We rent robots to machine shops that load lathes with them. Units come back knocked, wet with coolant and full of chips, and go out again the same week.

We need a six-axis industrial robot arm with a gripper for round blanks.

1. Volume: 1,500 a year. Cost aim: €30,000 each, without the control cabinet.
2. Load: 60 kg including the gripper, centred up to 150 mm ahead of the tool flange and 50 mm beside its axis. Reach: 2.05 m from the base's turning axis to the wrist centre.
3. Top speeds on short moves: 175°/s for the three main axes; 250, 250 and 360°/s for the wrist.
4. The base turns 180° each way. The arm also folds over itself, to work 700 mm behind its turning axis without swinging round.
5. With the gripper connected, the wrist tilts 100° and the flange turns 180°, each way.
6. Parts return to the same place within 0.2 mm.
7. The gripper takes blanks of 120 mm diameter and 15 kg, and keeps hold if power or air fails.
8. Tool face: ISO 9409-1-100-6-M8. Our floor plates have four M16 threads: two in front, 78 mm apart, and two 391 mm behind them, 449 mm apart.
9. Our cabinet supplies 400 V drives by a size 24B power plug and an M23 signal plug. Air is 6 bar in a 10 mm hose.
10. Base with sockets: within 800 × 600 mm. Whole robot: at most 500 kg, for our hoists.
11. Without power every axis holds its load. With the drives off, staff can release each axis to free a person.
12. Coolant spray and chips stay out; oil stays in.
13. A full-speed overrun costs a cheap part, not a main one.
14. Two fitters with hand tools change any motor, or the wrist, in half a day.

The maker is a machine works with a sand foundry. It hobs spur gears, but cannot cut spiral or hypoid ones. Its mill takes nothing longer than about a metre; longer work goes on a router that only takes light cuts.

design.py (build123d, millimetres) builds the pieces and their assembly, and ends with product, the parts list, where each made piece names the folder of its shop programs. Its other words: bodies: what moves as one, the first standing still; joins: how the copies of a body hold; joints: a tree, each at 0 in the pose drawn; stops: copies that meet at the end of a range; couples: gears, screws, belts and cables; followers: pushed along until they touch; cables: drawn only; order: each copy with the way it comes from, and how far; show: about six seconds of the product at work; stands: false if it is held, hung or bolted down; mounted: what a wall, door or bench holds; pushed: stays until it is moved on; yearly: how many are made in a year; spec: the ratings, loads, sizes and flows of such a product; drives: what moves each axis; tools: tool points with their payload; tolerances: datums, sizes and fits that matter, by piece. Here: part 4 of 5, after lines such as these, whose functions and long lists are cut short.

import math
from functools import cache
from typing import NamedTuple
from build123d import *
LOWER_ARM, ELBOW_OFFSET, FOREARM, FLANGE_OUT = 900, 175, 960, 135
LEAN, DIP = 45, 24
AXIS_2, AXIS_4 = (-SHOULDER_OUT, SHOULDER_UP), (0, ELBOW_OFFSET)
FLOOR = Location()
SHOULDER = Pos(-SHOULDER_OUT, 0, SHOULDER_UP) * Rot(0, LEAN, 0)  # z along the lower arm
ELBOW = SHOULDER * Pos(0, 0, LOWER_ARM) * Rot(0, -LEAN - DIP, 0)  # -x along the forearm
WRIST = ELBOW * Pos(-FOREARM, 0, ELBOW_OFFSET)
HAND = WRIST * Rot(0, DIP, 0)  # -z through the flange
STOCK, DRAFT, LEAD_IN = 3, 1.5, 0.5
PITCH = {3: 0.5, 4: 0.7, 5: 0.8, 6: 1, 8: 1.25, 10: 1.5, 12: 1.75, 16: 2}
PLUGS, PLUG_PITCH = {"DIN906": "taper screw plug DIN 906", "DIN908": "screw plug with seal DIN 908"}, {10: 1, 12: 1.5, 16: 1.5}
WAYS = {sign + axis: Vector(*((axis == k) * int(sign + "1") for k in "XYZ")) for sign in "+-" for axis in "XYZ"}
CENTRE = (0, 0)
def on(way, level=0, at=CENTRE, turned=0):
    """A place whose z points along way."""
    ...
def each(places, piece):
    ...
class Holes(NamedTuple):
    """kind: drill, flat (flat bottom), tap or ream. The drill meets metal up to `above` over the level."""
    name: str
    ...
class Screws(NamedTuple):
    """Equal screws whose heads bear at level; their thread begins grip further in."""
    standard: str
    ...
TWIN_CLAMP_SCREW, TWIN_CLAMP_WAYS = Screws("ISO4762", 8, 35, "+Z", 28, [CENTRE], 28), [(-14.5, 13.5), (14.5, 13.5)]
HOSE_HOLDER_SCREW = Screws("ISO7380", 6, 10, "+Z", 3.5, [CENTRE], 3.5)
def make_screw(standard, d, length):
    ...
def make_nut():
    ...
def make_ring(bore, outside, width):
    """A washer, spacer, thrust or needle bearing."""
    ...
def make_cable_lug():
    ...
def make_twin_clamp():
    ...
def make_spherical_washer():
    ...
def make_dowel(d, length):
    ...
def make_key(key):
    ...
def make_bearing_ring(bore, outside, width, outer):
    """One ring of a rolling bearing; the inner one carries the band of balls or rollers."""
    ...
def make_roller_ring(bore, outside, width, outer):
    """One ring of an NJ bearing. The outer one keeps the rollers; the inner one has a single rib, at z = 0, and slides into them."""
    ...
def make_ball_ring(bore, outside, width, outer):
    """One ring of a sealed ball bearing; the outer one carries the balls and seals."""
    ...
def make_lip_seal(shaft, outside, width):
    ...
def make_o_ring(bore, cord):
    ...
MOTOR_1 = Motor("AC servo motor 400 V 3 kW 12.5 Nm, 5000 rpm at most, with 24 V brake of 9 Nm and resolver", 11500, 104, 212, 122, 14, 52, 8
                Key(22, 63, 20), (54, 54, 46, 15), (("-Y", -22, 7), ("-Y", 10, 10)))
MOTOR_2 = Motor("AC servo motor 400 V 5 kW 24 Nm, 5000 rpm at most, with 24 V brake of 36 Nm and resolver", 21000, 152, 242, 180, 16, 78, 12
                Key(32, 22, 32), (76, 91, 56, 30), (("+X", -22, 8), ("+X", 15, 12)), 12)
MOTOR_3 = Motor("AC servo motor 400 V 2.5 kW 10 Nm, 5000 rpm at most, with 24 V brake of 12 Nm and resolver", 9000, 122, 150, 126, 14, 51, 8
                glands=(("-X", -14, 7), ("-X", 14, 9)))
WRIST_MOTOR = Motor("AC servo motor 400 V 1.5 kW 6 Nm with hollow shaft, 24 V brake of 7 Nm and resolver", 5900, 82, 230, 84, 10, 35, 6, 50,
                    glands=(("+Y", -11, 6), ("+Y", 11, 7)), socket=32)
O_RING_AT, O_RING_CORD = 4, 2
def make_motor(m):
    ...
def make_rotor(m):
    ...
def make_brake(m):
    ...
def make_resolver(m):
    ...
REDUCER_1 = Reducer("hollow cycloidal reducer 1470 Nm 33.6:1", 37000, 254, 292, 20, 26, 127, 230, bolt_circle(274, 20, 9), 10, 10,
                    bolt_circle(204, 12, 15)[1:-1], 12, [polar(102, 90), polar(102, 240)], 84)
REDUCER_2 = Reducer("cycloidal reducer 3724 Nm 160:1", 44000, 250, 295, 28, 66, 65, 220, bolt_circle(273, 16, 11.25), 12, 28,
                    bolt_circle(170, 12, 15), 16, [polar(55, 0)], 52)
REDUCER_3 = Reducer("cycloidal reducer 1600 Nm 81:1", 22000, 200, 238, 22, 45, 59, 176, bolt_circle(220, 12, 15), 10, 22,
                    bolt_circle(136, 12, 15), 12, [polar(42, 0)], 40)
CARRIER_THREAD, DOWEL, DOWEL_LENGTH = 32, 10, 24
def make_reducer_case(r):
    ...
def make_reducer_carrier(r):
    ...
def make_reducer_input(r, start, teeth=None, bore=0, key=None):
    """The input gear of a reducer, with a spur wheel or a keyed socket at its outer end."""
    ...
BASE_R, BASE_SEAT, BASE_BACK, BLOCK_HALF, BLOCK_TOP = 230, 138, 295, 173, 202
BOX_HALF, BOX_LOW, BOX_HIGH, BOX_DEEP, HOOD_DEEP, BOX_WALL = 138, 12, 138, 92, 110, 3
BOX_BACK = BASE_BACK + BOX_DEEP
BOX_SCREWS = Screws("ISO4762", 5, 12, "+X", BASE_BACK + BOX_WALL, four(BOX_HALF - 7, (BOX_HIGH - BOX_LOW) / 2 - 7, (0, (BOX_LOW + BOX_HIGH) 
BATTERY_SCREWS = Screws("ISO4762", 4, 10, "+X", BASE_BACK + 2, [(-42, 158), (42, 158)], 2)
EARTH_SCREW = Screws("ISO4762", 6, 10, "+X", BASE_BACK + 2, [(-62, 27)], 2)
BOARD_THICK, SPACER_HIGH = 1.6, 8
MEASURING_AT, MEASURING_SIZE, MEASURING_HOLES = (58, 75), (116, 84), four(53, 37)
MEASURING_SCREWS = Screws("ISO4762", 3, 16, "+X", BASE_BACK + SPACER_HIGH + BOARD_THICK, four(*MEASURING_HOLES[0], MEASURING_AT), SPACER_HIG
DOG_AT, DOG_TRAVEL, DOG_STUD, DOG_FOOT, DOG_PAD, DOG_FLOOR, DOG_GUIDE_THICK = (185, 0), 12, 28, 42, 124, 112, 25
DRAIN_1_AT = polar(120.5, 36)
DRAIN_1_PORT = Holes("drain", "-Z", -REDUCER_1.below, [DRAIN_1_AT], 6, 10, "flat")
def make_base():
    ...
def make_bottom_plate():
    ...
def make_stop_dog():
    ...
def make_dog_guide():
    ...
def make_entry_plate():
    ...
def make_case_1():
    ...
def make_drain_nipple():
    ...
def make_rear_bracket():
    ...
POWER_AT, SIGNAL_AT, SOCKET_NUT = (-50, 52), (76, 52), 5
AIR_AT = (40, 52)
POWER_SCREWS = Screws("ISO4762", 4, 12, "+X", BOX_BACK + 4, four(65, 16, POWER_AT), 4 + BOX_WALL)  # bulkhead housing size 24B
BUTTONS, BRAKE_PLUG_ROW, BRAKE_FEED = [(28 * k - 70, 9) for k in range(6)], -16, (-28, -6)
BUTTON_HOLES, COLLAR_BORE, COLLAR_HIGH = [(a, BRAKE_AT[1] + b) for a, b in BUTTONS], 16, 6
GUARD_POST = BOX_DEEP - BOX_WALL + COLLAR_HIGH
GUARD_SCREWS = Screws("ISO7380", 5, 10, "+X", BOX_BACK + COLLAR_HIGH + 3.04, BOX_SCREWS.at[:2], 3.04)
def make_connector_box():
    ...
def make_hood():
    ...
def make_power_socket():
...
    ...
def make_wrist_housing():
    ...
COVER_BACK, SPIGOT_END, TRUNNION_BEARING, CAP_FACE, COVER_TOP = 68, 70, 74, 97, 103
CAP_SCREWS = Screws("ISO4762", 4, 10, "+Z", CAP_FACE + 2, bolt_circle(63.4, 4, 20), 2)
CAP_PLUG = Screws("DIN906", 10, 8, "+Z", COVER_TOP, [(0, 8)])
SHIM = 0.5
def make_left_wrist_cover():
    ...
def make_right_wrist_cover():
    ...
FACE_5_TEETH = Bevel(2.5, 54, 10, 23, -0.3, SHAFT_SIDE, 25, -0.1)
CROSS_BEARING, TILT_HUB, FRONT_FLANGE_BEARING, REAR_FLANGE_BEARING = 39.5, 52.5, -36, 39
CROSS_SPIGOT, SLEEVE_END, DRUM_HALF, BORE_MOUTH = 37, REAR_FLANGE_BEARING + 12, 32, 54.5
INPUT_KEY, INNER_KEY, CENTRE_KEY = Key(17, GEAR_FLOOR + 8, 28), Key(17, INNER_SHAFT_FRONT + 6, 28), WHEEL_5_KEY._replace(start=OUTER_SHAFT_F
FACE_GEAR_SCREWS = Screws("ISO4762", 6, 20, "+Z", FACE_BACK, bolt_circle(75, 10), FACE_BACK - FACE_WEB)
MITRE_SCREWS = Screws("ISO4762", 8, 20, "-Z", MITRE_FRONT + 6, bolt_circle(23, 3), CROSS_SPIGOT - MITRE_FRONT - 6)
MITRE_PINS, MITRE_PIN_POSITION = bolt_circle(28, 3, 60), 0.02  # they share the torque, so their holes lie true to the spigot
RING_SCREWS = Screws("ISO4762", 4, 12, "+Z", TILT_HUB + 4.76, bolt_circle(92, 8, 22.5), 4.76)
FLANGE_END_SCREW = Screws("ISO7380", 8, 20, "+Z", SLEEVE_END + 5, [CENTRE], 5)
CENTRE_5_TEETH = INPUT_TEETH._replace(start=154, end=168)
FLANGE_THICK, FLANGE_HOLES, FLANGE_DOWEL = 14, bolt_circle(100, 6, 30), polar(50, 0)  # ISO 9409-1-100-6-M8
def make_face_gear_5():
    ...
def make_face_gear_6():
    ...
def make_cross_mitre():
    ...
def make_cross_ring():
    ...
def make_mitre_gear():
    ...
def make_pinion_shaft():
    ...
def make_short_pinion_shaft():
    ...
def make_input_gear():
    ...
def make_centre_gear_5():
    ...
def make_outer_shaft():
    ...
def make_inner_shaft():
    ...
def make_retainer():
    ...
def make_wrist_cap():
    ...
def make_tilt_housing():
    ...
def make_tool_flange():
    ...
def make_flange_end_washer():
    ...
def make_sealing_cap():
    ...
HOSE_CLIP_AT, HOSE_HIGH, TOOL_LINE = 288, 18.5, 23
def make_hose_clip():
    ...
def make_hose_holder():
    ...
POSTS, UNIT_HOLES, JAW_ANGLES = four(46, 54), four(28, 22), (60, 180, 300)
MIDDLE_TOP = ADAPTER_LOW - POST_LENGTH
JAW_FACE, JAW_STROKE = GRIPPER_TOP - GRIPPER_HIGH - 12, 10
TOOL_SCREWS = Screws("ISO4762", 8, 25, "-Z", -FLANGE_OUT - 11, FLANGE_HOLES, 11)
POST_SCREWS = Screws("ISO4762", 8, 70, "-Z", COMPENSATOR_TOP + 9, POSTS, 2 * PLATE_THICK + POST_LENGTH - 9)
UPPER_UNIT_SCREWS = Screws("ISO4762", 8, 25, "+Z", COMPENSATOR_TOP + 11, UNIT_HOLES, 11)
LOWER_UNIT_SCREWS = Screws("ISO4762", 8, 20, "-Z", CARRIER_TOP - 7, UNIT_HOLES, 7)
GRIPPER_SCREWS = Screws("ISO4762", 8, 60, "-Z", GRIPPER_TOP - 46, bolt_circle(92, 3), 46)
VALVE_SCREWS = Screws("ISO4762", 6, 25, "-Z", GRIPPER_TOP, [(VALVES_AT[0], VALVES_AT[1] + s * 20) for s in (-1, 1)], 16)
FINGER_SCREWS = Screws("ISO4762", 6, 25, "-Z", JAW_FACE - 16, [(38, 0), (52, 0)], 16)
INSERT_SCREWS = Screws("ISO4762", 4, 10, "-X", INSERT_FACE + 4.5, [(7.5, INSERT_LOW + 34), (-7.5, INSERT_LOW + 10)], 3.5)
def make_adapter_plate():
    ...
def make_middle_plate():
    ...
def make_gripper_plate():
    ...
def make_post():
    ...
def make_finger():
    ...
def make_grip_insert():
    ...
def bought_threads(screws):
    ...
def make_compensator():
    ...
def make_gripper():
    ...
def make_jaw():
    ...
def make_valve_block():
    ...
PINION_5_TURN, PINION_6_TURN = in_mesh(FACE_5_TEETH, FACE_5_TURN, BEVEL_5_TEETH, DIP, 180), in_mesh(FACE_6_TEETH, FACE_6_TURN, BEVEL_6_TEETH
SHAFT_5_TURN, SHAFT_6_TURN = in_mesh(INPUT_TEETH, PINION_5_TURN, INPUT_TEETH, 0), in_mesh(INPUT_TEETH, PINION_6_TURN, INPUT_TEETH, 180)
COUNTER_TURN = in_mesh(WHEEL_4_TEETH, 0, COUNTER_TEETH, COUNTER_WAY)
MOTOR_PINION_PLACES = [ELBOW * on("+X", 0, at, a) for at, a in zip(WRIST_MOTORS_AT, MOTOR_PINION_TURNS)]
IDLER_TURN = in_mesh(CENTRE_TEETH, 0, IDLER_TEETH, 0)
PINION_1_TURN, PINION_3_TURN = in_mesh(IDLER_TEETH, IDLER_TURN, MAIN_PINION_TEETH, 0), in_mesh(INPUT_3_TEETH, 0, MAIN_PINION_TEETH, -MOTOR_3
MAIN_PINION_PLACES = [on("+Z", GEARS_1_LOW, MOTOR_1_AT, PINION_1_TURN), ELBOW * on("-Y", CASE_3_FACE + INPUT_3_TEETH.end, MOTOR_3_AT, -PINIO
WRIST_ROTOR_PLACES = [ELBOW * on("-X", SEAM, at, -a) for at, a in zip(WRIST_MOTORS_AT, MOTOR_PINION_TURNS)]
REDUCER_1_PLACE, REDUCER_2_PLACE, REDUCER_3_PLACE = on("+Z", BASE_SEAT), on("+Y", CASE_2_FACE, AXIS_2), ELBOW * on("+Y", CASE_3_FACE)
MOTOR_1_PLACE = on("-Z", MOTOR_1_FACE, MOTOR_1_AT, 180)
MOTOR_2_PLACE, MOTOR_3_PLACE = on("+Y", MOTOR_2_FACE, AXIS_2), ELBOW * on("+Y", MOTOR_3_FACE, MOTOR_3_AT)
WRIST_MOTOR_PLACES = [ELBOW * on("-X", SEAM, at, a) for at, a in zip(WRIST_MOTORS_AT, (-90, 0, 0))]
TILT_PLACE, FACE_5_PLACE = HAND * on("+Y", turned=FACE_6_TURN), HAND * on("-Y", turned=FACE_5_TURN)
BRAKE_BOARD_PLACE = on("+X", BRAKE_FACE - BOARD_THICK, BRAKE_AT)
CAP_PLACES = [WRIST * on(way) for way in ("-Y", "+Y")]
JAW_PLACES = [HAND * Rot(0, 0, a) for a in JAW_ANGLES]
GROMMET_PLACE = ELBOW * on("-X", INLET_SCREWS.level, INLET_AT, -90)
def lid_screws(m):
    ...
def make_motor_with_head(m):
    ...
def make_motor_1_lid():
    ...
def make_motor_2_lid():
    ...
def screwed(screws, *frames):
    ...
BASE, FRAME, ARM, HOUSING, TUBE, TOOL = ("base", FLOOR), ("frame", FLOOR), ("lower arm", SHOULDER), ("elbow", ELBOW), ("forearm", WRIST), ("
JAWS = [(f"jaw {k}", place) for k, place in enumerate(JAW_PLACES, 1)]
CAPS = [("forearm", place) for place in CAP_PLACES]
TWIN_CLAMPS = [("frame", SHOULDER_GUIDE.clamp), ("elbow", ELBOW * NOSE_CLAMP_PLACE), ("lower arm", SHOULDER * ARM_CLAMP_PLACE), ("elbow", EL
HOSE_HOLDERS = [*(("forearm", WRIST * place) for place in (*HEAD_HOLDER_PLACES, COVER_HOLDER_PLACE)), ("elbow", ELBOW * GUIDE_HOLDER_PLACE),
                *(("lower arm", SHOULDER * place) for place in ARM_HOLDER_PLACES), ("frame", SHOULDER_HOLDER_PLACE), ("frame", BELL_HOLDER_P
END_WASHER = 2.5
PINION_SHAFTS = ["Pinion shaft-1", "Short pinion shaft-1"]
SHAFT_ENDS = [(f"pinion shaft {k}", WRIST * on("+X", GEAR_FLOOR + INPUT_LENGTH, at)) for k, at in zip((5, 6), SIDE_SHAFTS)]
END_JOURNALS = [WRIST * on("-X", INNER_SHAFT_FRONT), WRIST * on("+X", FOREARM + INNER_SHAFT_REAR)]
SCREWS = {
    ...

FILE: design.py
    "Stop pin screw": screwed(STOP_PIN_SCREW, FRAME), "Clamp screw": screwed(CLAMP_SCREWS, FRAME), "Disc plug": screwed(DISC_PLUGS, FRAME),
    "Disc screw": screwed(DISC_SCREWS, FRAME), "Top screw": screwed(TOP_SCREW, FRAME), "Pod screw": screwed(POD_SCREWS, FRAME),
    "Pod plug": screwed(POD_PLUG, FRAME), "Bell plug": screwed(BELL_PLUG, FRAME), "Drain plug": screwed(DRAIN_PLUG, FRAME),
    "Blanking screw": screwed(BLANKS, FRAME), "Twin clamp screw": screwed(TWIN_CLAMP_SCREW, *TWIN_CLAMPS),
    "Shoulder guide screw": screwed(SHOULDER_GUIDE.screws(SHOULDER_GUIDE.place), FRAME), "Elbow guide screw": screwed(ELBOW_GUIDE.screws(ELBOW_GUIDE.place), HOUSING),
    "Carrier bolt 2": screwed(CARRIER_2_BOLTS, ARM), "Carrier bolt 3": screwed(CARRIER_3_BOLTS, ARM), "Arm plug": screwed(ARM_PLUG, ARM),
    "Nose screw": screwed(NOSE_SCREWS, HOUSING), "Case bolt 3": screwed(CASE_3_BOLTS, HOUSING), "Motor 3 screw": screwed(MOTOR_3_SCREWS, HOUSING),
    "Wrist motor screw": screwed(WRIST_MOTOR_SCREWS, HOUSING), "Gearbox plug": screwed(GEARBOX_PLUGS, HOUSING), "Elbow cover screw": screwed(COVER_SCREWS, HOUSING),
    "Side plate screw": screwed(SIDE_PLATE_SCREWS._replace(at=SIDE_PLATE_SCREWS.at + SADDLE_SCREWS.at), HOUSING), "Inlet screw": screwed(INLET_SCREWS, HOUSING), "Inlet box screw": screwed(INLET_BOX_SCREW, HOUSING), "Bumper screw": screwed(BUMPER_SCREW, HOUSING),
    "Elbow bracket screw": screwed(ELBOW_BRACKET_SCREWS, ("elbow", ELBOW * ELBOW_BRACKET_PLACE)), "Axis 3 plug": screwed(AXIS_3_PLUGS, HOUSING), "Cover blank": screwed(COVER_BLANKS, HOUSING),
    "Set screw": screwed(MAIN_SET_SCREW, *zip(("rotor 1", "rotor 3"), MAIN_PINION_PLACES)),
    "Wheel 4 screw": screwed(WHEEL_4_SCREWS, ("forearm", ELBOW * on("+X", 0, AXIS_4))), "Wrist screw": screwed(MOUNT_SCREWS, TUBE),
    "Retainer screw": screwed(RETAINER_SCREWS, TUBE), "Wrist plug": screwed(WRIST_PLUG, TUBE), "Hose holder screw": screwed(HOSE_HOLDER_SCREW, *HOSE_HOLDERS),
    "Left cover screw": screwed(wrist_cover_screws(-1)[0], TUBE), "Left rim screw": screwed(wrist_cover_screws(-1)[1], TUBE),
    "Right cover screw": screwed(wrist_cover_screws(1)[0], TUBE), "Right rim screw": screwed(wrist_cover_screws(1)[1], TUBE),
    "Cap screw": screwed(CAP_SCREWS, *CAPS), "Cap plug": screwed(CAP_PLUG, *CAPS), "Face gear screw": screwed(FACE_GEAR_SCREWS, ("tilt", FACE_5_PLACE)),
    "Cross ring screw": screwed(RING_SCREWS, ("tilt", TILT_PLACE)), "Mitre screw": screwed(MITRE_SCREWS, ("cross shaft", TILT_PLACE)),
    "End screw": screwed(Screws("ISO4762", 6, 16, "+Z", END_WASHER, [CENTRE]), *SHAFT_ENDS),
    "Flange end screw": screwed(FLANGE_END_SCREW, TOOL),
    "Tool screw": screwed(TOOL_SCREWS, TOOL), "Post screw": screwed(POST_SCREWS, TOOL), "Upper unit screw": screwed(UPPER_UNIT_SCREWS, TOOL),
    "Lower unit screw": screwed(LOWER_UNIT_SCREWS, TOOL), "Gripper screw": screwed(GRIPPER_SCREWS, TOOL), "Valve screw": screwed(VALVE_SCREWS, TOOL),
    "Finger screw": screwed(FINGER_SCREWS, *JAWS), "Insert screw": screwed(INSERT_SCREWS, *JAWS)}

BEARINGS = {  # kind, sizes, and for each copy its place and the (body, copy) in its inner and round its outer ring
    "Front tube bearing": ("taper roller bearing 32920", (100, 140, 25), [(ELBOW * on("+X", FRONT_BEARING, AXIS_4), ("forearm", "Forearm tube-1"), ("elbow", "Nose-1"))]),
    "Rear tube bearing": ("taper roller bearing 32916", (80, 110, 20), [(ELBOW * on("+X", REAR_BEARING, AXIS_4), ("forearm", "Forearm tube-1"), ("elbow", "Nose-1"))]),
    "Front counter bearing": ("cylindrical roller bearing NJ 2203", (17, 40, 16), [(ELBOW * on("-X", COUNTER_FRONT + 16, COUNTER_AT), ("countershaft", "Countershaft-1"), ("elbow", "Nose-1"))]),
    "Rear counter bearing": ("cylindrical roller bearing NJ 202", (15, 35, 11), [(ELBOW * on("+X", COUNTER_REAR, COUNTER_AT), ("countershaft", "Countershaft-1"), ("elbow", "Arm housing-1"))]),
    "Shaft bearing": ("BEARING 6005", (25, 47, 12), [(WRIST * on("+X", x), ("shaft 5", "Outer shaft-1"), ("forearm", "Forearm tube-1")) for x in (OUTER_FRONT, FOREARM + TUBE_END - 16)]),
    "Core bearing": ("BEARING 6003", (17, 35, 10), [(WRIST * on("+X", CENTRE_5_TEETH.start), ("shaft 6", "Inner shaft-1"), ("shaft 5", "Centre gear 5-1")),
                                                    (ELBOW * on("-X", WHEEL_5_TEETH.end, AXIS_4), ("shaft 6", "Inner shaft-1"), ("shaft 5", "Wheel 5-1"))]),
    "Hub bearing": ("deep groove ball bearing 61908", (40, 62, 12), [(WRIST * on("+X", MOUNT), ("shaft 5", "Centre gear 5-1"), ("forearm", "Forearm tube-1"))]),
    "End bearing": ("deep groove ball bearing 61903", (17, 30, 7), [
        (place * Pos(0, 0, SHAFT_SHIM), ("shaft 6", "Inner shaft-1"), seat) for place, seat in zip(END_JOURNALS, (("forearm", "Wrist housing-1"), ("elbow", "Arm housing-1")))]),
    "Pinion bearing": ("double-row angular contact bearing 3203", (17, 40, 17.5), [
        (WRIST * on("+X", GEAR_FLOOR - 17.5, at), (f"pinion shaft {k}", shaft), ("forearm", "Wrist housing-1")) for k, shaft, at in zip((5, 6), PINION_SHAFTS, SIDE_SHAFTS)]),
    "Trunnion bearing": ("taper roller bearing 32006", (30, 55, 17), [
        (WRIST * on("-Y", -TRUNNION_BEARING), ("tilt", "Tilt housing-1"), ("forearm", "Left wrist cover-1")),
        (WRIST * on("+Y", TRUNNION_BEARING), ("cross shaft", "Face gear 6-1"), ("forearm", "Right wrist cover-1"))]),
    "Cross bearing": ("crossed roller bearing RB 5013", (50, 80, 13), [(WRIST * on("+Y", CROSS_BEARING), ("cross shaft", "Face gear 6-1"), ("tilt", "Tilt housing-1"))]),
    "Front flange bearing": ("taper roller bearing 32906", (30, 47, 12), [(HAND * on("-Z", FRONT_FLANGE_BEARING), ("tool", "Tool flange-1"), ("tilt", "Tilt housing-1"))]),
    "Rear flange bearing": ("taper roller bearing 32906", (30, 47, 12), [(HAND * on("+Z", REAR_FLANGE_BEARING), ("tool", "Mitre gear-1"), ("tilt", "Tilt housing-1"))])}

STEEL, BLACK_RUBBER = {"material": "bearing steel 100Cr6", "finish": "steel"}, {"material": "rubber FKM", "finish": "black rubber"}


def o_ring(m, body, places):
    return (make_o_ring, (m.pilot - 3.6, O_RING_CORD), {"bought": f"O-ring {m.pilot - 4} x {O_RING_CORD} FKM", **BLACK_RUBBER}, [(body, p * Pos(0, 0, O_RING_AT), None) for p in places])


def keys(key, *seats):
    return make_key, (key,), {"bought": "parallel key DIN 6885 A {} x {} x {}".format(*key.sizes[:2], key.length), **STEEL, "material": "steel C45"}, list(seats)


def lip_seals(sizes, *seats):
    return make_lip_seal, sizes, {"bought": "rotary shaft seal DIN 3760 {} x {} x {} FKM".format(*sizes), **BLACK_RUBBER}, list(seats)


def needles(bore, outside, width, *seats):
    return make_ring, (bore + 0.04, outside, width), {"bought": f"needle roller bearing HK {bore:02}{width}", **STEEL}, list(seats)


def shims(bore, outside, thick, *seats, kind="shim ring DIN 988"):
    """Each is picked at assembly, to set a preload or backlash."""
    return make_ring, (bore + 0.2, outside - 0.2, thick), {"bought": f"{kind} {bore} x {outside} x {thick}", **STEEL, "material": "spring steel"}, [(*seat, None) for seat in seats]


def groove_ring(bore, cord, *seats):
    return make_o_ring, (bore - 0.2 * cord, cord), {"bought": f"O-ring {bore} x {cord} FKM", **BLACK_RUBBER}, [(*seat, None) for seat in seats]


def dowels(d, length, *seats):
    return make_dowel, (d, length), {"bought": f"ISO2338 {d}x{length}"}, list(seats)


STANDARD = {  # how it is drawn, what it is, and for each copy its body, its place and what it is pressed into
    "Motor 1 O-ring": o_ring(MOTOR_1, "frame", [MOTOR_1_PLACE]), "Motor 2 O-ring": o_ring(MOTOR_2, "frame", [MOTOR_2_PLACE]),
    "Motor 3 O-ring": o_ring(MOTOR_3, "elbow", [MOTOR_3_PLACE]), "Wrist motor O-ring": o_ring(WRIST_MOTOR, "elbow", WRIST_MOTOR_PLACES),
    "Cover O-ring": (make_o_ring, (HEAD_BORE - 0.3, 1.8), {"bought": "O-ring 139 x 1.8 FKM", **BLACK_RUBBER}, [(b, p * Pos(0, 0, COVER_FACE - 0.75), None) for b, p in CAPS]),
    "Cap O-ring": groove_ring(52, 2, *((b, p * Pos(0, 0, CAP_FACE - 1.6)) for b, p in CAPS)),
    "Lower tube O-ring": groove_ring(80, 2.5, ("frame", on("+Z", CABLE_TUBE_FOOT + 1.7))), "Upper tube O-ring": groove_ring(62, 2.5, ("frame", on("+Z", CABLE_TUBE_FOOT + TUBE_GROOVE + 1.7))),
    "Tube seal": lip_seals((120, 150, 12), ("elbow", ELBOW * on("+X", NOSE_END, AXIS_4), "Nose-1")),
    "Drum seal": lip_seals((DRUM, HEAD_BORE, 7.5), *((b, p * Pos(0, 0, SLOT_HALF + 2), "Wrist housing-1") for b, p in CAPS)),
    "Flange seal": lip_seals((35, 47, 6), ("tilt", HAND * on("+Z", -BORE_MOUTH), "Tilt housing-1")),
    "Core seal": lip_seals((17, 30, 7), ("shaft 5", WRIST * on("-X", OUTER_SHAFT_FRONT - 1.5), "Centre gear 5-1"), ("shaft 5", ELBOW * on("+X", OUTER_SHAFT_REAR + 1.5, AXIS_4), "Wheel 5-1")),
    "Front hub seal": lip_seals((38, 52, 7), ("forearm", WRIST * on("-X", HUB_SEAL), "Forearm tube-1")),
    "Rear hub seal": lip_seals((40, 47, 4), ("forearm", ELBOW * on("+X", QUILL_FLOOR, AXIS_4), "Wheel 4-1")),
    "Quill needle bearing": needles(40, 47, 12, ("forearm", ELBOW * on("-X", QUILL_END - 1, AXIS_4), "Wheel 4-1")),
    "Lug needle bearing": needles(9, 13, 10, ("elbow", ELBOW * on("-X", LUG_FACE - LEAD_IN, WRIST_MOTORS_AT[1]), "Arm housing-1")),
    "Idler needle bearing": (make_ring, (20.04, 28, 20), {"bought": "needle roller bearing NK 20/20", **STEEL}, [("idler", on("+Z", GEARS_1_LOW, IDLER_AT), "Idler-1")]),
    "Pinion needle bearing": needles(30, 37, 20, *(("forearm", WRIST * on("+X", PINION_NEEDLES, at), "Wrist housing-1") for at in SIDE_SHAFTS)),
    "End washer": (make_ring, (6.4, 24, END_WASHER), {"bought": "shaft end washer 6.4 x 24 x 2.5", **STEEL}, [(b, p, None) for b, p in SHAFT_ENDS]),
    "Tube shim": shims(80, 100, TUBE_SHIM, ("forearm", ELBOW * on("-X", TUBE_END, AXIS_4))),
    "Cap shim": shims(45, 55, SHIM, *((b, p * Pos(0, 0, TRUNNION_BEARING + 17)) for b, p in CAPS)),
    "Flange shim": shims(30, 35, SHIM, ("tool", HAND * on("-Z", REAR_FLANGE_BEARING)), kind="precision shim ring"),
    "Preload shim": shims(8, 20, SHIM, ("tool", HAND * on("-Z", SLEEVE_END)), kind="precision shim ring"),
    "Pinion shim": shims(17, 24, SHIM, *((f"pinion shaft {k}", WRIST * on("-X", GEAR_FLOOR - 17.5, at)) for k, at in zip((5, 6), SIDE_SHAFTS))),
    "Cross shim": shims(50, 62, SHIM, *(("cross shaft", TILT_PLACE * Pos(0, 0, z)) for z in (TILT_HUB, CROSS_BEARING - SHIM))),
    "Shaft shim": shims(17, 24, SHAFT_SHIM, ("shaft 6", WRIST * on("-X", CENTRE_5_TEETH.start)), ("shaft 6", ELBOW * on("+X", WHEEL_5_TEETH.end, AXIS_4)), *(("shaft 6", place) for place in END_JOURNALS)),
    "Earth washer": (make_ring, (6.4, 11, 1), {"bought": "serrated washer DIN 6798 A 6.4", **STEEL, "material": "spring steel"}, [("base", on("+X", BASE_BACK, EARTH_SCREW.at[0]), None)]),
    "Earth lug": (make_cable_lug, (), {"bought": "ring terminal DIN 46234 6-6", "material": "copper", "finish": "copper"}, [("base", on("+X", BASE_BACK + 1, EARTH_SCREW.at[0]), None)]),
    "Board spacer": (make_ring, (3.2, 6, SPACER_HIGH), {"bought": "spacer 3.2 x 6 x 8", "material": "PA6", "finish": "white plastic"}, [("base", on("+X", BASE_BACK, at), None) for at in MEASURING_SCREWS.at]),
    "Guard post": (make_guard_post, (), {"bought": "hexagon spacer M5 x 95, male and female", "material": "steel C45", "finish": "zinc steel"},
                   [("base", on("+X", BOX_SCREWS.level, at), None) for at in GUARD_SCREWS.at]),
    "Button boot": (make_button_boot, (), {"bought": "sealing boot 16", **BLACK_RUBBER}, [("base", on("+X", BOX_BACK, at), "Connector box-1") for at in BUTTON_HOLES]),
    "Drain nipple": (make_drain_nipple, (), {"bought": "hose nipple M6 with seal", "material": "brass C360", "finish": "nickel"}, [("base", on("-Z", CABLE_TUBE_FOOT, DRAIN_1_AT), None)]),
    "Twin clamp": (make_twin_clamp, (), {"bought": "twin clamp DIN 3015-3 for cables of 14 and 17 mm", "material": "PP", "finish": "white plastic"}, [(*seat, None) for seat in TWIN_CLAMPS]),
    "Counter key": keys(COUNTER_KEY, ("countershaft", ELBOW * on("+X", 0, COUNTER_AT, COUNTER_TURN) * COUNTER_KEY.place(), None)),
    "Input key": keys(INPUT_KEY, *((f"pinion shaft {k}", WRIST * on("+X", 0, at, a) * INPUT_KEY.place(), None) for k, at, a in zip((5, 6), SIDE_SHAFTS, (PINION_5_TURN, PINION_6_TURN))),
                      ("shaft 6", WRIST * on("+X", turned=SHAFT_6_TURN) * INNER_KEY.place(), None)),
    "Wheel 6 key": keys(WHEEL_6_KEY, ("shaft 6", WRIST * on("+X", turned=SHAFT_6_TURN) * WHEEL_6_KEY.place(), None)),
    "Outer shaft key": keys(CENTRE_KEY, *(("shaft 5", WRIST * on("+X", turned=SHAFT_5_TURN) * key.place(), None) for key in (CENTRE_KEY, WHEEL_5_KEY))),
    "Pinion key": keys(SHANK_KEY, *((f"rotor {k}", place * SHANK_KEY.place(), None) for k, place in enumerate(MOTOR_PINION_PLACES, 4))),
    "Mitre pin": dowels(8, 20, *(("cross shaft", TILT_PLACE * on("+Z", CROSS_SPIGOT - 9, at), "Face gear 6-1") for at in MITRE_PINS)),
    "Frame dowel": dowels(DOWEL, DOWEL_LENGTH, *(("frame", on("+Z", CARRIER_1_TOP - DOWEL_LENGTH / 2, at), "Reducer 1 carrier-1") for at in REDUCER_1.dowels)),
    "Arm dowel": dowels(DOWEL, DOWEL_LENGTH, *(("lower arm", SHOULDER * on("+Y", ARM_FACE + PILOT_DEEP - DOWEL_LENGTH / 2, (r.dowels[0][0], z)), f"Reducer {k} carrier-1") for k, (z, _, r) in enumerate(HUBS, 2))),
    "Nose dowel": dowels(8, 20, *(("elbow", ELBOW * on("+X", SPLIT - 10, at), "Nose-1") for at in NOSE_DOWELS)),
    "Wrist dowel": dowels(8, 20, *(("forearm", WRIST * on("+X", MOUNT - 10, at), "Forearm tube-1") for at in MOUNT_DOWELS)),
    "Wrist washer": (make_spherical_washer, (), {"bought": "spherical washer DIN 6319 C 10.5", **STEEL}, [("forearm", WRIST * p, None) for p in MOUNT_SCREWS.places()]),
    "Post nut": (make_nut, (), {"bought": "ISO4032 M8"}, [("tool", HAND * on("+Z", -FLANGE_OUT, at), None) for at in POSTS]),
    "Tool dowel": dowels(8, 18, ("tool", HAND * on("+Z", -FLANGE_OUT - 9.5, FLANGE_DOWEL), "Tool flange-1"))}


def screws(name):
    kind, seats = SCREWS[name]
    return [place * make_screw(*kind[:3]) for _, place in seats]


def rings(name, outer):
    kind, sizes, seats = BEARINGS[name]
    make = make_ball_ring if kind.startswith(("BEARING", "deep groove")) else make_roller_ring if kind.startswith("cylindrical") else make_bearing_ring
    return [seat[0] * make(*sizes, outer) for seat in seats]


def standard(name):
    make, sizes, _, seats = STANDARD[name]
    return [seat[1] * make(*sizes) for seat in seats]


if __name__ == "__main__":
    input_gear = make_input_gear()
    assembly = Compound(children=[
        FLOOR * make_base(),  # Base-1
        FLOOR * make_bottom_plate(),  # Bottom plate-1
        on("+Z", 0, DOG_AT) * make_stop_dog(),  # Stop dog-1
        FLOOR * make_dog_guide(),  # Dog guide-1
        FLOOR * make_entry_plate(),  # Entry plate-1
        FLOOR * make_rear_bracket(),  # Rear bracket-1
        FLOOR * make_bracket_pad(),  # Bracket pad-1
        FLOOR * make_connector_box(),  # Connector box-1
        FLOOR * make_hood(),  # Hood-1
        on("+X", BOX_BACK, POWER_AT) * make_power_socket(),  # Power socket-1
        *each([on("-X", BOX_BACK - BOX_WALL, (y, POWER_AT[1])) for y, _ in POWER_SCREWS.at[:2]], make_nut_strip()),  # Nut strip
        FLOOR * make_button_guard(),  # Button guard-1
        on("+X", BOX_BACK, SIGNAL_AT) * make_signal_socket(),  # Signal socket-1
        on("-X", BOX_BACK - BOX_WALL, SIGNAL_AT) * make_lock_nut(23),  # Socket nut-1
        on("+X", BOX_BACK, AIR_AT) * make_air_fitting(),  # Air fitting-1
        on("-X", BOX_BACK - BOX_WALL, AIR_AT) * make_lock_nut(20),  # Air fitting nut-1
        on("+X", BASE_BACK, (0, BATTERY_SCREWS.at[0][1])) * make_battery(),  # Battery-1

        on("+X", BASE_BACK + SPACER_HIGH, MEASURING_AT) * make_measurement_board(),  # Measurement board-1
        BRAKE_BOARD_PLACE * make_brake_board(),  # Brake board-1
        *each([BRAKE_BOARD_PLACE * on("+Z", BOARD_THICK, at) for at in BUTTONS], make_button()),  # Brake button
        REDUCER_1_PLACE * make_case_1(),  # Reducer 1 case-1
        REDUCER_1_PLACE * make_carrier_1(),  # Reducer 1 carrier-1
        REDUCER_1_PLACE * make_reducer_input(REDUCER_1, -20, CENTRE_TEETH, 70),  # Reducer 1 input-1
        FLOOR * make_frame(),  # Frame-1
        FLOOR * make_seal_plate(),  # Seal plate-1
        on("+Z", CABLE_TUBE_FOOT) * make_cable_tube(),  # Cable tube-1
        on("+Z", CABLE_TUBE_FOOT + CABLE_TUBE_LENGTH) * make_tube_gland(),  # Tube gland-1
        on("+Z", GEARS_1_LOW, IDLER_AT, IDLER_TURN) * make_idler(),  # Idler-1
        on("+Z", GEARS_1_LOW, IDLER_AT) * make_idler_pin(),  # Idler pin-1
        *each(MAIN_PINION_PLACES, make_main_pinion()),  # Main pinion
        on("+Z", 0, STOP_PIN_AT) * make_stop_pin(),  # Stop pin-1
        on("-Y", CLAMP_FACE, CLAMP_AT) * make_harness_clamp(),  # Harness clamp-1
        MOTOR_1_PLACE * make_motor_with_head(MOTOR_1),  # Motor 1 stator-1
        on("-Z", MOTOR_1_FACE, MOTOR_1_AT, -PINION_1_TURN) * make_rotor(MOTOR_1),  # Motor 1 rotor-1
        MOTOR_1_PLACE * make_brake(MOTOR_1),  # Motor 1 brake-1
        MOTOR_1_PLACE * make_resolver(MOTOR_1),  # Motor 1 resolver-1
        MOTOR_1_PLACE * make_motor_1_lid(),  # Motor 1 lid-1
        MOTOR_2_PLACE * make_motor_with_head(MOTOR_2),  # Motor 2 stator-1
        MOTOR_2_PLACE * make_rotor(MOTOR_2),  # Motor 2 rotor-1
        MOTOR_2_PLACE * make_brake(MOTOR_2),  # Motor 2 brake-1
        MOTOR_2_PLACE * make_resolver(MOTOR_2),  # Motor 2 resolver-1
        MOTOR_2_PLACE * make_motor_2_lid(),  # Motor 2 lid-1
        REDUCER_2_PLACE * make_reducer_case(REDUCER_2),  # Reducer 2 case-1
        SHOULDER * on("+Y", CASE_2_FACE) * make_reducer_carrier(REDUCER_2),  # Reducer 2 carrier-1
        REDUCER_2_PLACE * make_reducer_input(REDUCER_2, MOTOR_2_FACE + 12 - CASE_2_FACE, key=MOTOR_2.key),  # Reducer 2 input-1
        SHOULDER * make_lower_arm(),  # Lower arm-1
        *each([SHOULDER * on("-Y", ARM_FACE + 1, at) for at in WINDOWS], make_window_plug()),  # Window plug
        *each([SHOULDER * place for place in SHOULDER_DAMPERS], make_damper()),  # Damper
        SHOULDER * ELBOW_DAMPER_PLACE * make_elbow_damper(),  # Elbow damper-1
        *each([SHOULDER * place for place in HUB_HOLES], make_hub_grommet()),  # Hub grommet
        SHOULDER_GUIDE.place * make_shoulder_cable_guide(),  # Shoulder cable guide-1
        ELBOW * ELBOW_GUIDE.place * make_elbow_cable_guide(),  # Elbow cable guide-1
        REDUCER_3_PLACE * make_reducer_case(REDUCER_3),  # Reducer 3 case-1
        SHOULDER * on("+Y", CASE_3_FACE, (0, LOWER_ARM)) * make_reducer_carrier(REDUCER_3),  # Reducer 3 carrier-1
        REDUCER_3_PLACE * make_reducer_input(REDUCER_3, INPUT_3_TEETH.start, INPUT_3_TEETH),  # Reducer 3 input-1
        ELBOW * make_arm_housing(),  # Arm housing-1
        ELBOW * make_nose(),  # Nose-1
        ELBOW * make_elbow_cover(),  # Elbow cover-1
        ELBOW * make_side_plate(),  # Side plate-1
        ELBOW * make_inlet_box(),  # Inlet box-1
        ELBOW * make_gland_plate(),  # Gland plate-1
        GROMMET_PLACE * make_grommet(),  # Grommet-1
        ELBOW * make_cover_seal(),  # Cover seal-1
        ELBOW * ELBOW_BRACKET_PLACE * make_elbow_bracket(),  # Elbow bracket-1
        ELBOW * ELBOW_BRACKET_PLACE * make_elbow_pad(),  # Elbow pad-1
        ELBOW * on("-Z", BUMPER_FACE, BUMPER_SCREW.at[0]) * make_bumper(),  # Bumper-1
        MOTOR_3_PLACE * make_motor(MOTOR_3),  # Motor 3 stator-1
        MOTOR_3_PLACE * Rot(0, 0, PINION_3_TURN) * make_rotor(MOTOR_3),  # Motor 3 rotor-1
        MOTOR_3_PLACE * make_brake(MOTOR_3),  # Motor 3 brake-1
        MOTOR_3_PLACE * make_resolver(MOTOR_3),  # Motor 3 resolver-1
        *each(WRIST_MOTOR_PLACES, make_motor(WRIST_MOTOR)),  # Wrist motor stator
        *each(WRIST_ROTOR_PLACES, make_rotor(WRIST_MOTOR)),  # Wrist motor rotor
        *each(WRIST_MOTOR_PLACES, make_brake(WRIST_MOTOR)),  # Wrist motor brake
        *each(WRIST_MOTOR_PLACES, make_resolver(WRIST_MOTOR)),  # Wrist motor resolver
        MOTOR_PINION_PLACES[0] * make_pinion_4(),  # Pinion 4-1
        MOTOR_PINION_PLACES[1] * make_pinion_5(),  # Pinion 5-1
        MOTOR_PINION_PLACES[2] * make_pinion_6(),  # Pinion 6-1
        ELBOW * on("+X", 0, COUNTER_AT, COUNTER_TURN) * make_countershaft(),  # Countershaft-1
        ELBOW * on("+X", 0, COUNTER_AT, COUNTER_TURN) * make_first_wheel_4(),  # First wheel 4-1
        ELBOW * on("+X", 0, AXIS_4) * make_wheel_4(),  # Wheel 4-1
        ELBOW * on("+X", 0, AXIS_4, SHAFT_5_TURN) * make_wheel_5(),  # Wheel 5-1
        ELBOW * on("+X", 0, AXIS_4, SHAFT_6_TURN) * make_wheel_6(),  # Wheel 6-1
        *each([ELBOW * on("+X", WHEEL_5_HUB, AXIS_4), WRIST * on("+X", OUTER_FRONT)], make_shaft_spacer()),  # Shaft spacer
        WRIST * make_forearm_tube(),  # Forearm tube-1
        WRIST * on("+X", HOSE_CLIP_AT) * make_hose_clip(),  # Hose clip-1
        WRIST * on("+X", turned=SHAFT_5_TURN) * make_outer_shaft(),  # Outer shaft-1
        WRIST * on("+X", turned=SHAFT_6_TURN) * make_inner_shaft(),  # Inner shaft-1
        WRIST * on("+X", turned=SHAFT_5_TURN) * make_centre_gear_5(),  # Centre gear 5-1
        WRIST * on("-X", GEAR_FLOOR + INPUT_LENGTH, SIDE_SHAFTS[0], -PINION_5_TURN) * input_gear,  # Input gear-1
        WRIST * on("+X", GEAR_FLOOR, SIDE_SHAFTS[1], PINION_6_TURN) * input_gear,  # Input gear-2
        WRIST * on("-X", INNER_SHAFT_FRONT + INPUT_LENGTH, turned=-SHAFT_6_TURN) * input_gear,  # Input gear-3
        WRIST * on("+X", 0, SIDE_SHAFTS[0], PINION_5_TURN) * make_pinion_shaft(),  # Pinion shaft-1
        WRIST * on("+X", 0, SIDE_SHAFTS[1], PINION_6_TURN) * make_short_pinion_shaft(),  # Short pinion shaft-1
        WRIST * make_wrist_housing(),  # Wrist housing-1
        *each([place for _, place in HOSE_HOLDERS], make_hose_holder()),  # Hose holder
        WRIST * make_retainer(),  # Retainer-1
        WRIST * make_left_wrist_cover(),  # Left wrist cover-1
        WRIST * make_right_wrist_cover(),  # Right wrist cover-1
        *each(CAP_PLACES, make_wrist_cap()),  # Wrist cap
        TILT_PLACE * make_tilt_housing(),  # Tilt housing-1
        FACE_5_PLACE * make_face_gear_5(),  # Face gear 5-1
        TILT_PLACE * make_face_gear_6(),  # Face gear 6-1
        TILT_PLACE * make_cross_mitre(),  # Cross mitre-1
        TILT_PLACE * make_cross_ring(),  # Cross ring-1
        HAND * make_mitre_gear(),  # Mitre gear-1
        HAND * on("+Z", SLEEVE_END + 0.2) * make_sealing_cap(),  # Sealing cap-1
        HAND * make_tool_flange(),  # Tool flange-1
        HAND * make_flange_end_washer(),  # Flange end washer-1
        HAND * make_adapter_plate(),  # Adapter plate-1
        *each([HAND * on("+Z", MIDDLE_TOP, at) for at in POSTS], make_post()),  # Post
        HAND * make_middle_plate(),  # Middle plate-1
        HAND * make_compensator(),  # Compensator-1
        HAND * make_gripper_plate(),  # Gripper plate-1
        HAND * make_valve_block(),  # Valve block-1
        HAND * make_gripper(),  # Gripper-1
        *each(JAW_PLACES, make_jaw()),  # Jaw
        *each(JAW_PLACES, make_finger()),  # Finger
        *each(JAW_PLACES, make_grip_insert()),  # Grip insert
        *rings("Front tube bearing", False),  # Front tube bearing inner
        *rings("Front tube bearing", True),  # Front tube bearing outer
        *rings("Rear tube bearing", False),  # Rear tube bearing inner
        *rings("Rear tube bearing", True),  # Rear tube bearing outer
        *rings("Front counter bearing", False),  # Front counter bearing inner
        *rings("Front counter bearing", True),  # Front counter bearing outer
        *rings("Rear counter bearing", False),  # Rear counter bearing inner
        *rings("Rear counter bearing", True),  # Rear counter bearing outer
        *rings("Shaft bearing", False),  # Shaft bearing inner
        *rings("Shaft bearing", True),  # Shaft bearing outer
        *rings("Core bearing", False),  # Core bearing inner
        *rings("Core bearing", True),  # Core bearing outer
        *rings("Hub bearing", False),  # Hub bearing inner
        *rings("Hub bearing", True),  # Hub bearing outer
        *rings("End bearing", False),  # End bearing inner
        *rings("End bearing", True),  # End bearing outer
        *rings("Pinion bearing", False),  # Pinion bearing inner
        *rings("Pinion bearing", True),  # Pinion bearing outer
        *rings("Trunnion bearing", False),  # Trunnion bearing inner
        *rings("Trunnion bearing", True),  # Trunnion bearing outer
        *rings("Cross bearing", False),  # Cross bearing inner
        *rings("Cross bearing", True),  # Cross bearing outer
        *rings("Front flange bearing", False),  # Front flange bearing inner
        *rings("Front flange bearing", True),  # Front flange bearing outer
        *rings("Rear flange bearing", False),  # Rear flange bearing inner
        *rings("Rear flange bearing", True),  # Rear flange bearing outer
        *standard("Motor 1 O-ring"),  # Motor 1 O-ring
        *standard("Motor 2 O-ring"),  # Motor 2 O-ring
        *standard("Motor 3 O-ring"),  # Motor 3 O-ring
        *standard("Wrist motor O-ring"),  # Wrist motor O-ring
        *standard("Cover O-ring"),  # Cover O-ring
        *standard("Cap O-ring"),  # Cap O-ring
        *standard("Lower tube O-ring"),  # Lower tube O-ring
        *standard("Upper tube O-ring"),  # Upper tube O-ring
        *standard("Tube seal"),  # Tube seal
        *standard("Drum seal"),  # Drum seal
        *standard("Flange seal"),  # Flange seal
        *standard("Core seal"),  # Core seal
        *standard("Front hub seal"),  # Front hub seal
        *standard("Rear hub seal"),  # Rear hub seal
        *standard("Idler needle bearing"),  # Idler needle bearing
        *standard("Pinion needle bearing"),  # Pinion needle bearing
        *standard("End washer"),  # End washer
        *standard("Quill needle bearing"),  # Quill needle bearing
        *standard("Lug needle bearing"),  # Lug needle bearing
        *standard("Pinion shim"),  # Pinion shim
        *standard("Tube shim"),  # Tube shim
        *standard("Cap shim"),  # Cap shim
        *standard("Flange shim"),  # Flange shim
        *standard("Preload shim"),  # Preload shim
        *standard("Cross shim"),  # Cross shim
        *standard("Shaft shim"),  # Shaft shim
        *standard("Earth washer"),  # Earth washer
        *standard("Earth lug"),  # Earth lug
        *standard("Board spacer"),  # Board spacer
        *standard("Guard post"),  # Guard post
        *standard("Button boot"),  # Button boot
        *standard("Drain nipple"),  # Drain nipple
        *standard("Twin clamp"),  # Twin clamp
        *standard("Counter key"),  # Counter key
        *standard("Input key"),  # Input key
        *standard("Wheel 6 key"),  # Wheel 6 key
        *standard("Outer shaft key"),  # Outer shaft key
        *standard("Pinion key"),  # Pinion key
        *standard("Mitre pin"),  # Mitre pin
        *standard("Frame dowel"),  # Frame dowel
        *standard("Arm dowel"),  # Arm dowel
        *standard("Nose dowel"),  # Nose dowel
        *standard("Wrist dowel"),  # Wrist dowel
        *standard("Wrist washer"),  # Wrist washer
        *standard("Post nut"),  # Post nut
        *standard("Tool dowel"),  # Tool dowel
        *screws("Bottom plate screw"),  # Bottom plate screw
        *screws("Case bolt 1"),  # Case bolt 1
        *screws("Base plug"),  # Base plug
        *screws("Rear bracket screw"),  # Rear bracket screw
        *screws("Box screw"),  # Box screw
        *screws("Hood screw"),  # Hood screw
        *screws("Battery screw"),  # Battery screw
        *screws("Measurement board screw"),  # Measurement board screw
        *screws("Brake board screw"),  # Brake board screw
        *screws("Socket screw"),  # Socket screw
        *screws("Earth screw"),  # Earth screw
        *screws("Guard screw"),  # Guard screw
        *screws("Guide screw"),  # Guide screw
        *screws("Entry plate screw"),  # Entry plate screw
        *screws("Seal plate screw"),  # Seal plate screw
        *screws("Sump plug"),  # Sump plug
        *screws("Carrier bolt 1"),  # Carrier bolt 1
        *screws("Cable tube screw"),  # Cable tube screw
        *screws("Motor 1 screw"),  # Motor 1 screw
        *screws("Motor 2 screw"),  # Motor 2 screw
        *screws("Case bolt 2"),  # Case bolt 2
        *screws("Motor 1 lid screw"),  # Motor 1 lid screw
        *screws("Motor 2 lid screw"),  # Motor 2 lid screw
        *screws("Stop pin screw"),  # Stop pin screw
        *screws("Clamp screw"),  # Clamp screw
        *screws("Disc plug"),  # Disc plug
        *screws("Pod plug"),  # Pod plug
        *screws("Disc screw"),  # Disc screw
        *screws("Top screw"),  # Top screw
        *screws("Pod screw"),  # Pod screw
        *screws("Inlet box screw"),  # Inlet box screw
        *screws("Cap plug"),  # Cap plug
        *screws("Bell plug"),  # Bell plug
        *screws("Drain plug"),  # Drain plug
        *screws("Blanking screw"),  # Blanking screw
        *screws("Twin clamp screw"),  # Twin clamp screw
        *screws("Carrier bolt 2"),  # Carrier bolt 2
        *screws("Carrier bolt 3"),  # Carrier bolt 3
        *screws("Shoulder guide screw"),  # Shoulder guide screw
        *screws("Elbow guide screw"),  # Elbow guide screw
        *screws("Arm plug"),  # Arm plug
        *screws("Nose screw"),  # Nose screw
        *screws("Case bolt 3"),  # Case bolt 3
        *screws("Motor 3 screw"),  # Motor 3 screw
        *screws("Wrist motor screw"),  # Wrist motor screw
        *screws("Gearbox plug"),  # Gearbox plug
        *screws("Elbow cover screw"),  # Elbow cover screw
        *screws("Side plate screw"),  # Side plate screw
        *screws("Inlet screw"),  # Inlet screw
        *screws("Bumper screw"),  # Bumper screw
        *screws("Elbow bracket screw"),  # Elbow bracket screw
        *screws("Axis 3 plug"),  # Axis 3 plug
        *screws("Cover blank"),  # Cover blank
        *screws("Set screw"),  # Set screw
        *screws("Wheel 4 screw"),  # Wheel 4 screw
        *screws("Wrist screw"),  # Wrist screw
        *screws("Retainer screw"),  # Retainer screw
        *screws("Wrist plug"),  # Wrist plug
        *screws("Hose holder screw"),  # Hose holder screw
        *screws("Left cover screw"),  # Left cover screw
        *screws("Left rim screw"),  # Left rim screw
        *screws("Right cover screw"),  # Right cover screw
        *screws("Right rim screw"),  # Right rim screw
        *screws("Cap screw"),  # Cap screw
        *screws("Face gear screw"),  # Face gear screw
        *screws("Cross ring screw"),  # Cross ring screw
        *screws("Mitre screw"),  # Mitre screw
        *screws("End screw"),  # End screw
        *screws("Flange end screw"),  # Flange end screw
        *screws("Tool screw"),  # Tool screw
        *screws("Post screw"),  # Post screw
        *screws("Upper unit screw"),  # Upper unit screw
        *screws("Lower unit screw"),  # Lower unit screw
        *screws("Gripper screw"),  # Gripper screw
        *screws("Valve screw"),  # Valve screw
        *screws("Finger screw"),  # Finger screw
        *screws("Insert screw"),  # Insert screw
    ])


# ---------------------------------------------------------------- the product
WHITE = "#e9ebe6 paint"
IRON, CAST_ALLOY, GEAR_STEEL, SHAFT_STEEL, ALLOY = "ductile iron", "aluminium A356", "case-hardening steel 16MnCr5", "alloy steel 42CrMo4", "aluminium 6061-T6"
MADE = {  # material, finish, and the body of each copy
    "Base": (IRON, WHITE, ["base"]), "Bottom plate": ("steel DC01", "zinc steel", ["base"]), "Rear bracket": (IRON, WHITE, ["base"]),
    "Bracket pad": ("rubber NBR", "black rubber", ["base"]), "Connector box": ("PC-ABS V0", "black plastic", ["base"]), "Hood": ("PC-ABS V0", "black plastic", ["base"]),
    "Measurement board": ("FR4", "green plastic", ["base"]), "Brake board": ("FR4", "green plastic", ["base"]),
    "Stop dog": (SHAFT_STEEL, "blackened steel", ["stop dog"]), "Dog guide": ("structural steel S355", WHITE, ["base"]),
    "Nut strip": ("mild steel S235", "zinc steel", 2 * ["base"]), "Button guard": ("steel DC01", "zinc steel", ["base"]),
    "Frame": (IRON, WHITE, ["frame"]), "Seal plate": ("steel DC01", "zinc steel", ["frame"]), "Cable tube": ("acetal (POM)", "black plastic", ["frame"]),
    "Idler": (GEAR_STEEL, "steel", ["idler"]), "Idler pin": (GEAR_STEEL, "steel", ["frame"]), "Main pinion": (GEAR_STEEL, "steel", ["rotor 1", "rotor 3"]),
    "Tube gland": ("rubber NBR", "black rubber", ["frame"]), "Stop pin": ("structural steel S355", "zinc steel", ["frame"]), "Motor 1 lid": ("aluminium 5052-H32", WHITE, ["frame"]), "Motor 2 lid": ("aluminium 5052-H32", WHITE, ["frame"]),
    "Lower arm": (IRON, WHITE, ["lower arm"]), "Window plug": ("rubber NBR", "black rubber", 2 * ["lower arm"]), "Damper": ("rubber NBR", "#e0e2dc plastic", 2 * ["lower arm"]),
    "Shoulder cable guide": ("mild steel S235", WHITE, ["frame"]), "Elbow cable guide": ("mild steel S235", WHITE, ["elbow"]),
    "Elbow damper": ("rubber NBR", "#e0e2dc plastic", ["lower arm"]), "Arm housing": (CAST_ALLOY, WHITE, ["elbow"]), "Nose": (CAST_ALLOY, WHITE, ["elbow"]),
    "Elbow cover": (CAST_ALLOY, WHITE, ["elbow"]), "Inlet box": (CAST_ALLOY, WHITE, ["elbow"]), "Gland plate": ("aluminium 5052-H32", WHITE, ["elbow"]),
    "Side plate": ("steel DC01", WHITE, ["elbow"]), "Elbow bracket": ("mild steel S235", WHITE, ["elbow"]), "Elbow pad": ("rubber NBR", "black rubber", ["elbow"]), "Bumper": ("rubber NBR", "black rubber", ["elbow"]),
    **{f"Pinion {k}": (GEAR_STEEL, "steel", [f"rotor {k}"]) for k in (4, 5, 6)},
    "Countershaft": (GEAR_STEEL, "steel", ["countershaft"]), "First wheel 4": (GEAR_STEEL, "steel", ["countershaft"]), "Wheel 4": (GEAR_STEEL, "steel", ["forearm"]),
    "Wheel 5": (GEAR_STEEL, "steel", ["shaft 5"]), "Wheel 6": (GEAR_STEEL, "steel", ["shaft 6"]), "Shaft spacer": ("steel C45", "steel", 2 * ["shaft 5"]),
    "Forearm tube": (IRON, WHITE, ["forearm"]), "Outer shaft": (SHAFT_STEEL, "steel", ["shaft 5"]), "Inner shaft": (SHAFT_STEEL, "steel", ["shaft 6"]),
    "Centre gear 5": (GEAR_STEEL, "steel", ["shaft 5"]), "Input gear": (GEAR_STEEL, "steel", ["pinion shaft 5", "pinion shaft 6", "shaft 6"]),
    "Pinion shaft": (GEAR_STEEL, "steel", ["pinion shaft 5"]), "Short pinion shaft": (GEAR_STEEL, "steel", ["pinion shaft 6"]),
    "Wrist housing": (CAST_ALLOY, WHITE, ["forearm"]), "Retainer": ("steel DC01", "zinc steel", ["forearm"]),
    "Left wrist cover": (CAST_ALLOY, WHITE, ["forearm"]), "Right wrist cover": (CAST_ALLOY, WHITE, ["forearm"]), "Wrist cap": (ALLOY, WHITE, 2 * ["forearm"]),
    "Tilt housing": (IRON, "blackened steel", ["tilt"]), "Face gear 5": (GEAR_STEEL, "steel", ["tilt"]), "Face gear 6": (GEAR_STEEL, "steel", ["cross shaft"]),
    "Cross mitre": (GEAR_STEEL, "steel", ["cross shaft"]), "Cross ring": ("mild steel S235", "zinc steel", ["tilt"]),
    "Mitre gear": (GEAR_STEEL, "steel", ["tool"]), "Tool flange": (SHAFT_STEEL, WHITE, ["tool"]), "Flange end washer": (SHAFT_STEEL, "steel", ["tool"]),
    "Adapter plate": (ALLOY, "aluminium", ["tool"]), "Post": (ALLOY, "aluminium", 4 * ["tool"]), "Middle plate": (ALLOY, "aluminium", ["tool"]),
    "Gripper plate": (ALLOY, "aluminium", ["tool"]), "Finger": ("steel C45", "blackened steel", [body for body, _ in JAWS]),
    "Grip insert": (GEAR_STEEL, "steel", [body for body, _ in JAWS])}

GRIPPER_NAME = "pneumatic three-jaw centric gripper, size 125, cylinder 6 bar"
BOUGHT = {  # name, material, finish, grams, and the body of each copy
    "Power socket": ("heavy-duty connector size 24B, 9 pole 40 A and 24 pole 16 A, 500 V, keyed bulkhead socket with levers", "PA6-GF30 V0", "black plastic", 320, ["base"]),
    "Signal socket": ("M23 signal connector, 12 pole, keyed bulkhead socket", "zinc", "black paint", 60, ["base"]),
    "Socket nut": ("lock nut M23 x 1", "brass C360", "nickel", 9, ["base"]),
    "Air fitting": ("push-in bulkhead fitting for 10 mm hose", "brass C360", "nickel", 55, ["base"]),
    "Air fitting nut": ("lock nut M20 x 1", "brass C360", "nickel", 8, ["base"]),
    "Battery": ("lithium battery pack 7.2 V 7 Ah with protection and thermistor", "ABS", "blue plastic", 110, ["base"]),
    "Brake button": ("sealed push button switch 12 x 12, 24 V 2 A", "PA6", "dark grey plastic", 3, 6 * ["base"]),
    "Entry plate": ("split cable entry plate IP65 with ten slit inserts, strain relief to EN 62444", "PA6", "black plastic", 140, ["base"]),
    "Harness clamp": ("cable clamp block 36 x 42", "PP", "white plastic", 70, ["frame"]),
    "Grommet": ("slit cable grommet 40 with groove, for two cables", "rubber NBR", "light grey plastic", 22, ["elbow"]),
    "Hub grommet": ("slit open grommet 48 with groove 15", "rubber NBR", "black rubber", 30, 2 * ["lower arm"]),
    "Cover seal": ("self-adhesive cellular rubber strip 12 x 18", "foam rubber NBR", "black rubber", 16, ["elbow"]),
    "Hose clip": ("worm-drive hose clip DIN 3017 90-110", "stainless steel 304", "stainless steel", 45, ["forearm"]),
    "Hose holder": ("conduit holder for 23 mm", "PA6", "white plastic", 10, [body for body, _ in HOSE_HOLDERS]),
    "Sealing cap": ("bore sealing cap 47, rubber coated", "rubber FKM", "black rubber", 8, ["tilt"]),
    "Compensator": ("locking compensation unit, size 125", ALLOY, "#45464b paint", 1500, ["tool"]),
    "Valve block": ("valve terminal, three 5/2 valves 24 V 1 W with check valves that hold the pressure", ALLOY, "black plastic", 450, ["tool"]),
    "Gripper": (GRIPPER_NAME, ALLOY, "#2b2b2e paint", 2200, ["tool"]), "Jaw": (GRIPPER_NAME, "steel C45", "blackened steel", 190, [body for body, _ in JAWS])}
MOTORS = {"Motor 1": (MOTOR_1, "frame", [1]), "Motor 2": (MOTOR_2, "frame", [2]), "Motor 3": (MOTOR_3, "elbow", [3]), "Wrist motor": (WRIST_MOTOR, "elbow", [4, 5, 6])}
MOTOR_PARTS = {"stator": 0.74, "rotor": 0.15, "brake": 0.1, "resolver": 0.01}  # shares of the mass
REDUCER_PARTS = {"case": 0.3, "carrier": 0.62, "input": 0.08}
for name, (m, body, axes) in MOTORS.items():
    for part, share in MOTOR_PARTS.items():
        BOUGHT[f"{name} {part}"] = (m.name, "steel C45", {"stator": WHITE, "resolver": "copper"}.get(part, "steel"), round(share * m.grams), [f"rotor {k}" if part == "rotor" else body for k in axes])
for k, (r, *owners) in enumerate(((REDUCER_1, "base", "frame"), (REDUCER_2, "frame", "lower arm"), (REDUCER_3, "elbow", "lower arm")), 1):
    for (part, share), body in zip(REDUCER_PARTS.items(), (*owners, "rotor 2" if k == 2 else f"input {k}")):
        BOUGHT[f"Reducer {k} {part}"] = (r.name, SHAFT_STEEL, "steel" if part == "input" else WHITE, round(share * r.grams), [body])


def threads(holes):
    return [{"male": False, "d": holes.d, "pitch": holes.pitch, "from": p.position, "to": (p * Pos(0, 0, -holes.depth)).position} for p in holes.places()]


PAINTED_OVER = ("Blanking screw", "Disc screw", "Top screw", "Pod screw", "Motor 1 screw", "Motor 2 screw", "Motor 1 lid screw", "Motor 2 lid screw", "Clamp screw", "Rear bracket screw", "Left rim screw", "Right rim screw")
pieces, owners = {}, {}
for name, (material, finish, bodies) in MADE.items():
    pieces[name], owners[name] = {"folder": name.lower().replace(" ", "_"), "material": material, "finish": finish}, bodies
for name, (bought, material, finish, grams, bodies) in BOUGHT.items():
    pieces[name], owners[name] = {"bought": bought, "material": material, "finish": finish, "grams": grams}, bodies
for name in ("Hose clip", "Grommet", "Hub grommet"):
    pieces[name]["flexible"] = True
for name, d, to in (("Signal socket", 23, -12), ("Socket nut", 23, SOCKET_NUT), ("Air fitting", 20, -20), ("Air fitting nut", 20, SOCKET_NUT)):
    pieces[name]["threads"] = [{"male": to < 0, "d": d, "pitch": 1, "from": [0, 0, 0], "to": [0, 0, to]}]
for name, (_, _, what, seats) in STANDARD.items():
    pieces[name], owners[name] = what, [seat[0] for seat in seats]
for name, (bought, _, seats) in BEARINGS.items():
    for k, ring in ((1, "inner"), (2, "outer")):
        pieces[f"{name} {ring}"], owners[f"{name} {ring}"] = {"bought": bought, **STEEL}, [seat[k][0] for seat in seats]
for name, (s, seats) in SCREWS.items():
    pieces[name], owners[name] = {"bought": f"{s.standard} {'M' * (s.standard != 'TAPPING')}{s.d}x{s.length}"}, [seat[0] for seat in seats]
    if name in PAINTED_OVER:
        pieces[name]["finish"] = WHITE
    if s.standard in PLUGS:
        pieces[name] = {"bought": f"{PLUGS[s.standard]} M{s.d} x {PLUG_PITCH[s.d]}", "material": "steel C45", "finish": "blackened steel" if s.d == 16 else WHITE,
                        "threads": [{"male": True, "d": s.d, "pitch": PLUG_PITCH[s.d], "from": [0, 0, 0], "to": [0, 0, -s.length]}]}
for name, tapped in {"Reducer 1 carrier": [Holes("", "-Z", -REDUCER_1.below, CABLE_TUBE_SCREWS.at, 5, 13)],
                     "Reducer 1 case": [DRAIN_1_PORT], "Guard post": [Holes("", "+Z", GUARD_POST, [CENTRE], 5, 10)],
                     **{f"Reducer {k} carrier": [Holes("", "+Z", r.output, r.carrier_holes, r.carrier_screw, CARRIER_THREAD)] for k, r in ((2, REDUCER_2), (3, REDUCER_3))},
                     "Motor 1 stator": [bought_threads(lid_screws(MOTOR_1))], "Motor 2 stator": [bought_threads(lid_screws(MOTOR_2))],
                     "Compensator": map(bought_threads, (UPPER_UNIT_SCREWS, LOWER_UNIT_SCREWS)), "Valve block": [bought_threads(VALVE_SCREWS)], "Jaw": [bought_threads(FINGER_SCREWS)]}.items():
    pieces[name]["threads"] = [t for holes in tapped for t in threads(holes)]

for name, d, length in (("Guard post", 5, 8), ("Drain nipple", 6, 6)):
    pieces[name].setdefault("threads", []).append({"male": True, "d": d, "pitch": PITCH[d], "from": [0, 0, 0], "to": [0, 0, -length]})


def copies(*names):
    """Every copy of the pieces named; a copy's own name stands for itself."""
    return [c for name in names for c in ([f"{name}-{k + 1}" for k in range(len(owners[name]))] if name in owners else [name])]


def along(frame, way):
    return (frame * Pos(WAYS[way] if isinstance(way, str) else way)).position - frame.position


def hinge(name, parent, body, place, limits=None):
    return {"name": name, "type": "hinge", "on": parent, "moves": body, "at": place.position, "axis": along(place, "+Z"), **({"range": limits} if limits else {})}


def spindle(body, parent, place):
    return hinge(body, parent, body, place)


TILT = 90 - DIP
joints = [
    hinge("axis 1", "base", "frame", on("+Z", BASE_SEAT), [-180, 180]), hinge("axis 2", "frame", "lower arm", REDUCER_2_PLACE, [-150 - LEAN, 90 - LEAN]),
    hinge("axis 3", "lower arm", "elbow", REDUCER_3_PLACE, [LEAN + DIP - 75, LEAN + DIP + 180]), hinge("axis 4", "elbow", "forearm", ELBOW * on("+X", FRONT_BEARING, AXIS_4), [-400, 400]),
    hinge("axis 5", "forearm", "tilt", WRIST * on("+Y"), [TILT - TILT_DOWN, TILT + TILT_UP]), hinge("axis 6", "tilt", "tool", HAND, [-400, 400]),
    spindle("input 1", "frame", REDUCER_1_PLACE), spindle("idler", "frame", on("+Z", GEARS_1_LOW, IDLER_AT)), spindle("rotor 1", "frame", on("+Z", MOTOR_1_FACE, MOTOR_1_AT)),
    spindle("rotor 2", "frame", MOTOR_2_PLACE), spindle("input 3", "elbow", REDUCER_3_PLACE), spindle("rotor 3", "elbow", MOTOR_3_PLACE),
    spindle("countershaft", "elbow", ELBOW * on("+X", COUNTER_REAR, COUNTER_AT)), *(spindle(f"rotor {k}", "elbow", ELBOW * on("+X", SEAM, at)) for k, at in enumerate(WRIST_MOTORS_AT, 4)),
    *(spindle(f"shaft {k}", "forearm", WRIST * on("+X", OUTER_FRONT)) for k in (5, 6)),
    *(spindle(f"pinion shaft {k}", "forearm", WRIST * on("+X", GEAR_FLOOR, at)) for k, at in enumerate(SIDE_SHAFTS, 5)), spindle("cross shaft", "tilt", WRIST * on("+Y", CROSS_BEARING)),
    hinge("stop dog", "base", "stop dog", on("+Z", DOG_PAD), [-DOG_TRAVEL, DOG_TRAVEL]),
    *({"name": body, "type": "slide", "on": "tool", "moves": body, "at": (place * Pos(42, 0, JAW_FACE + 25)).position, "axis": along(place, "+X"), "range": [-JAW_STROKE, 0]} for body, place in JAWS)]


def geared(follows, drive, ratio, follower, driver, **more):
    return {"follows": follows, "drive": drive, "ratio": ratio, "between": [follower, driver], **more}


def spur_ratio(follower, driver):
    return -driver.teeth / follower.teeth


FACE_RATIO = FACE_5_TEETH.teeth / FACE_5_TEETH.mate
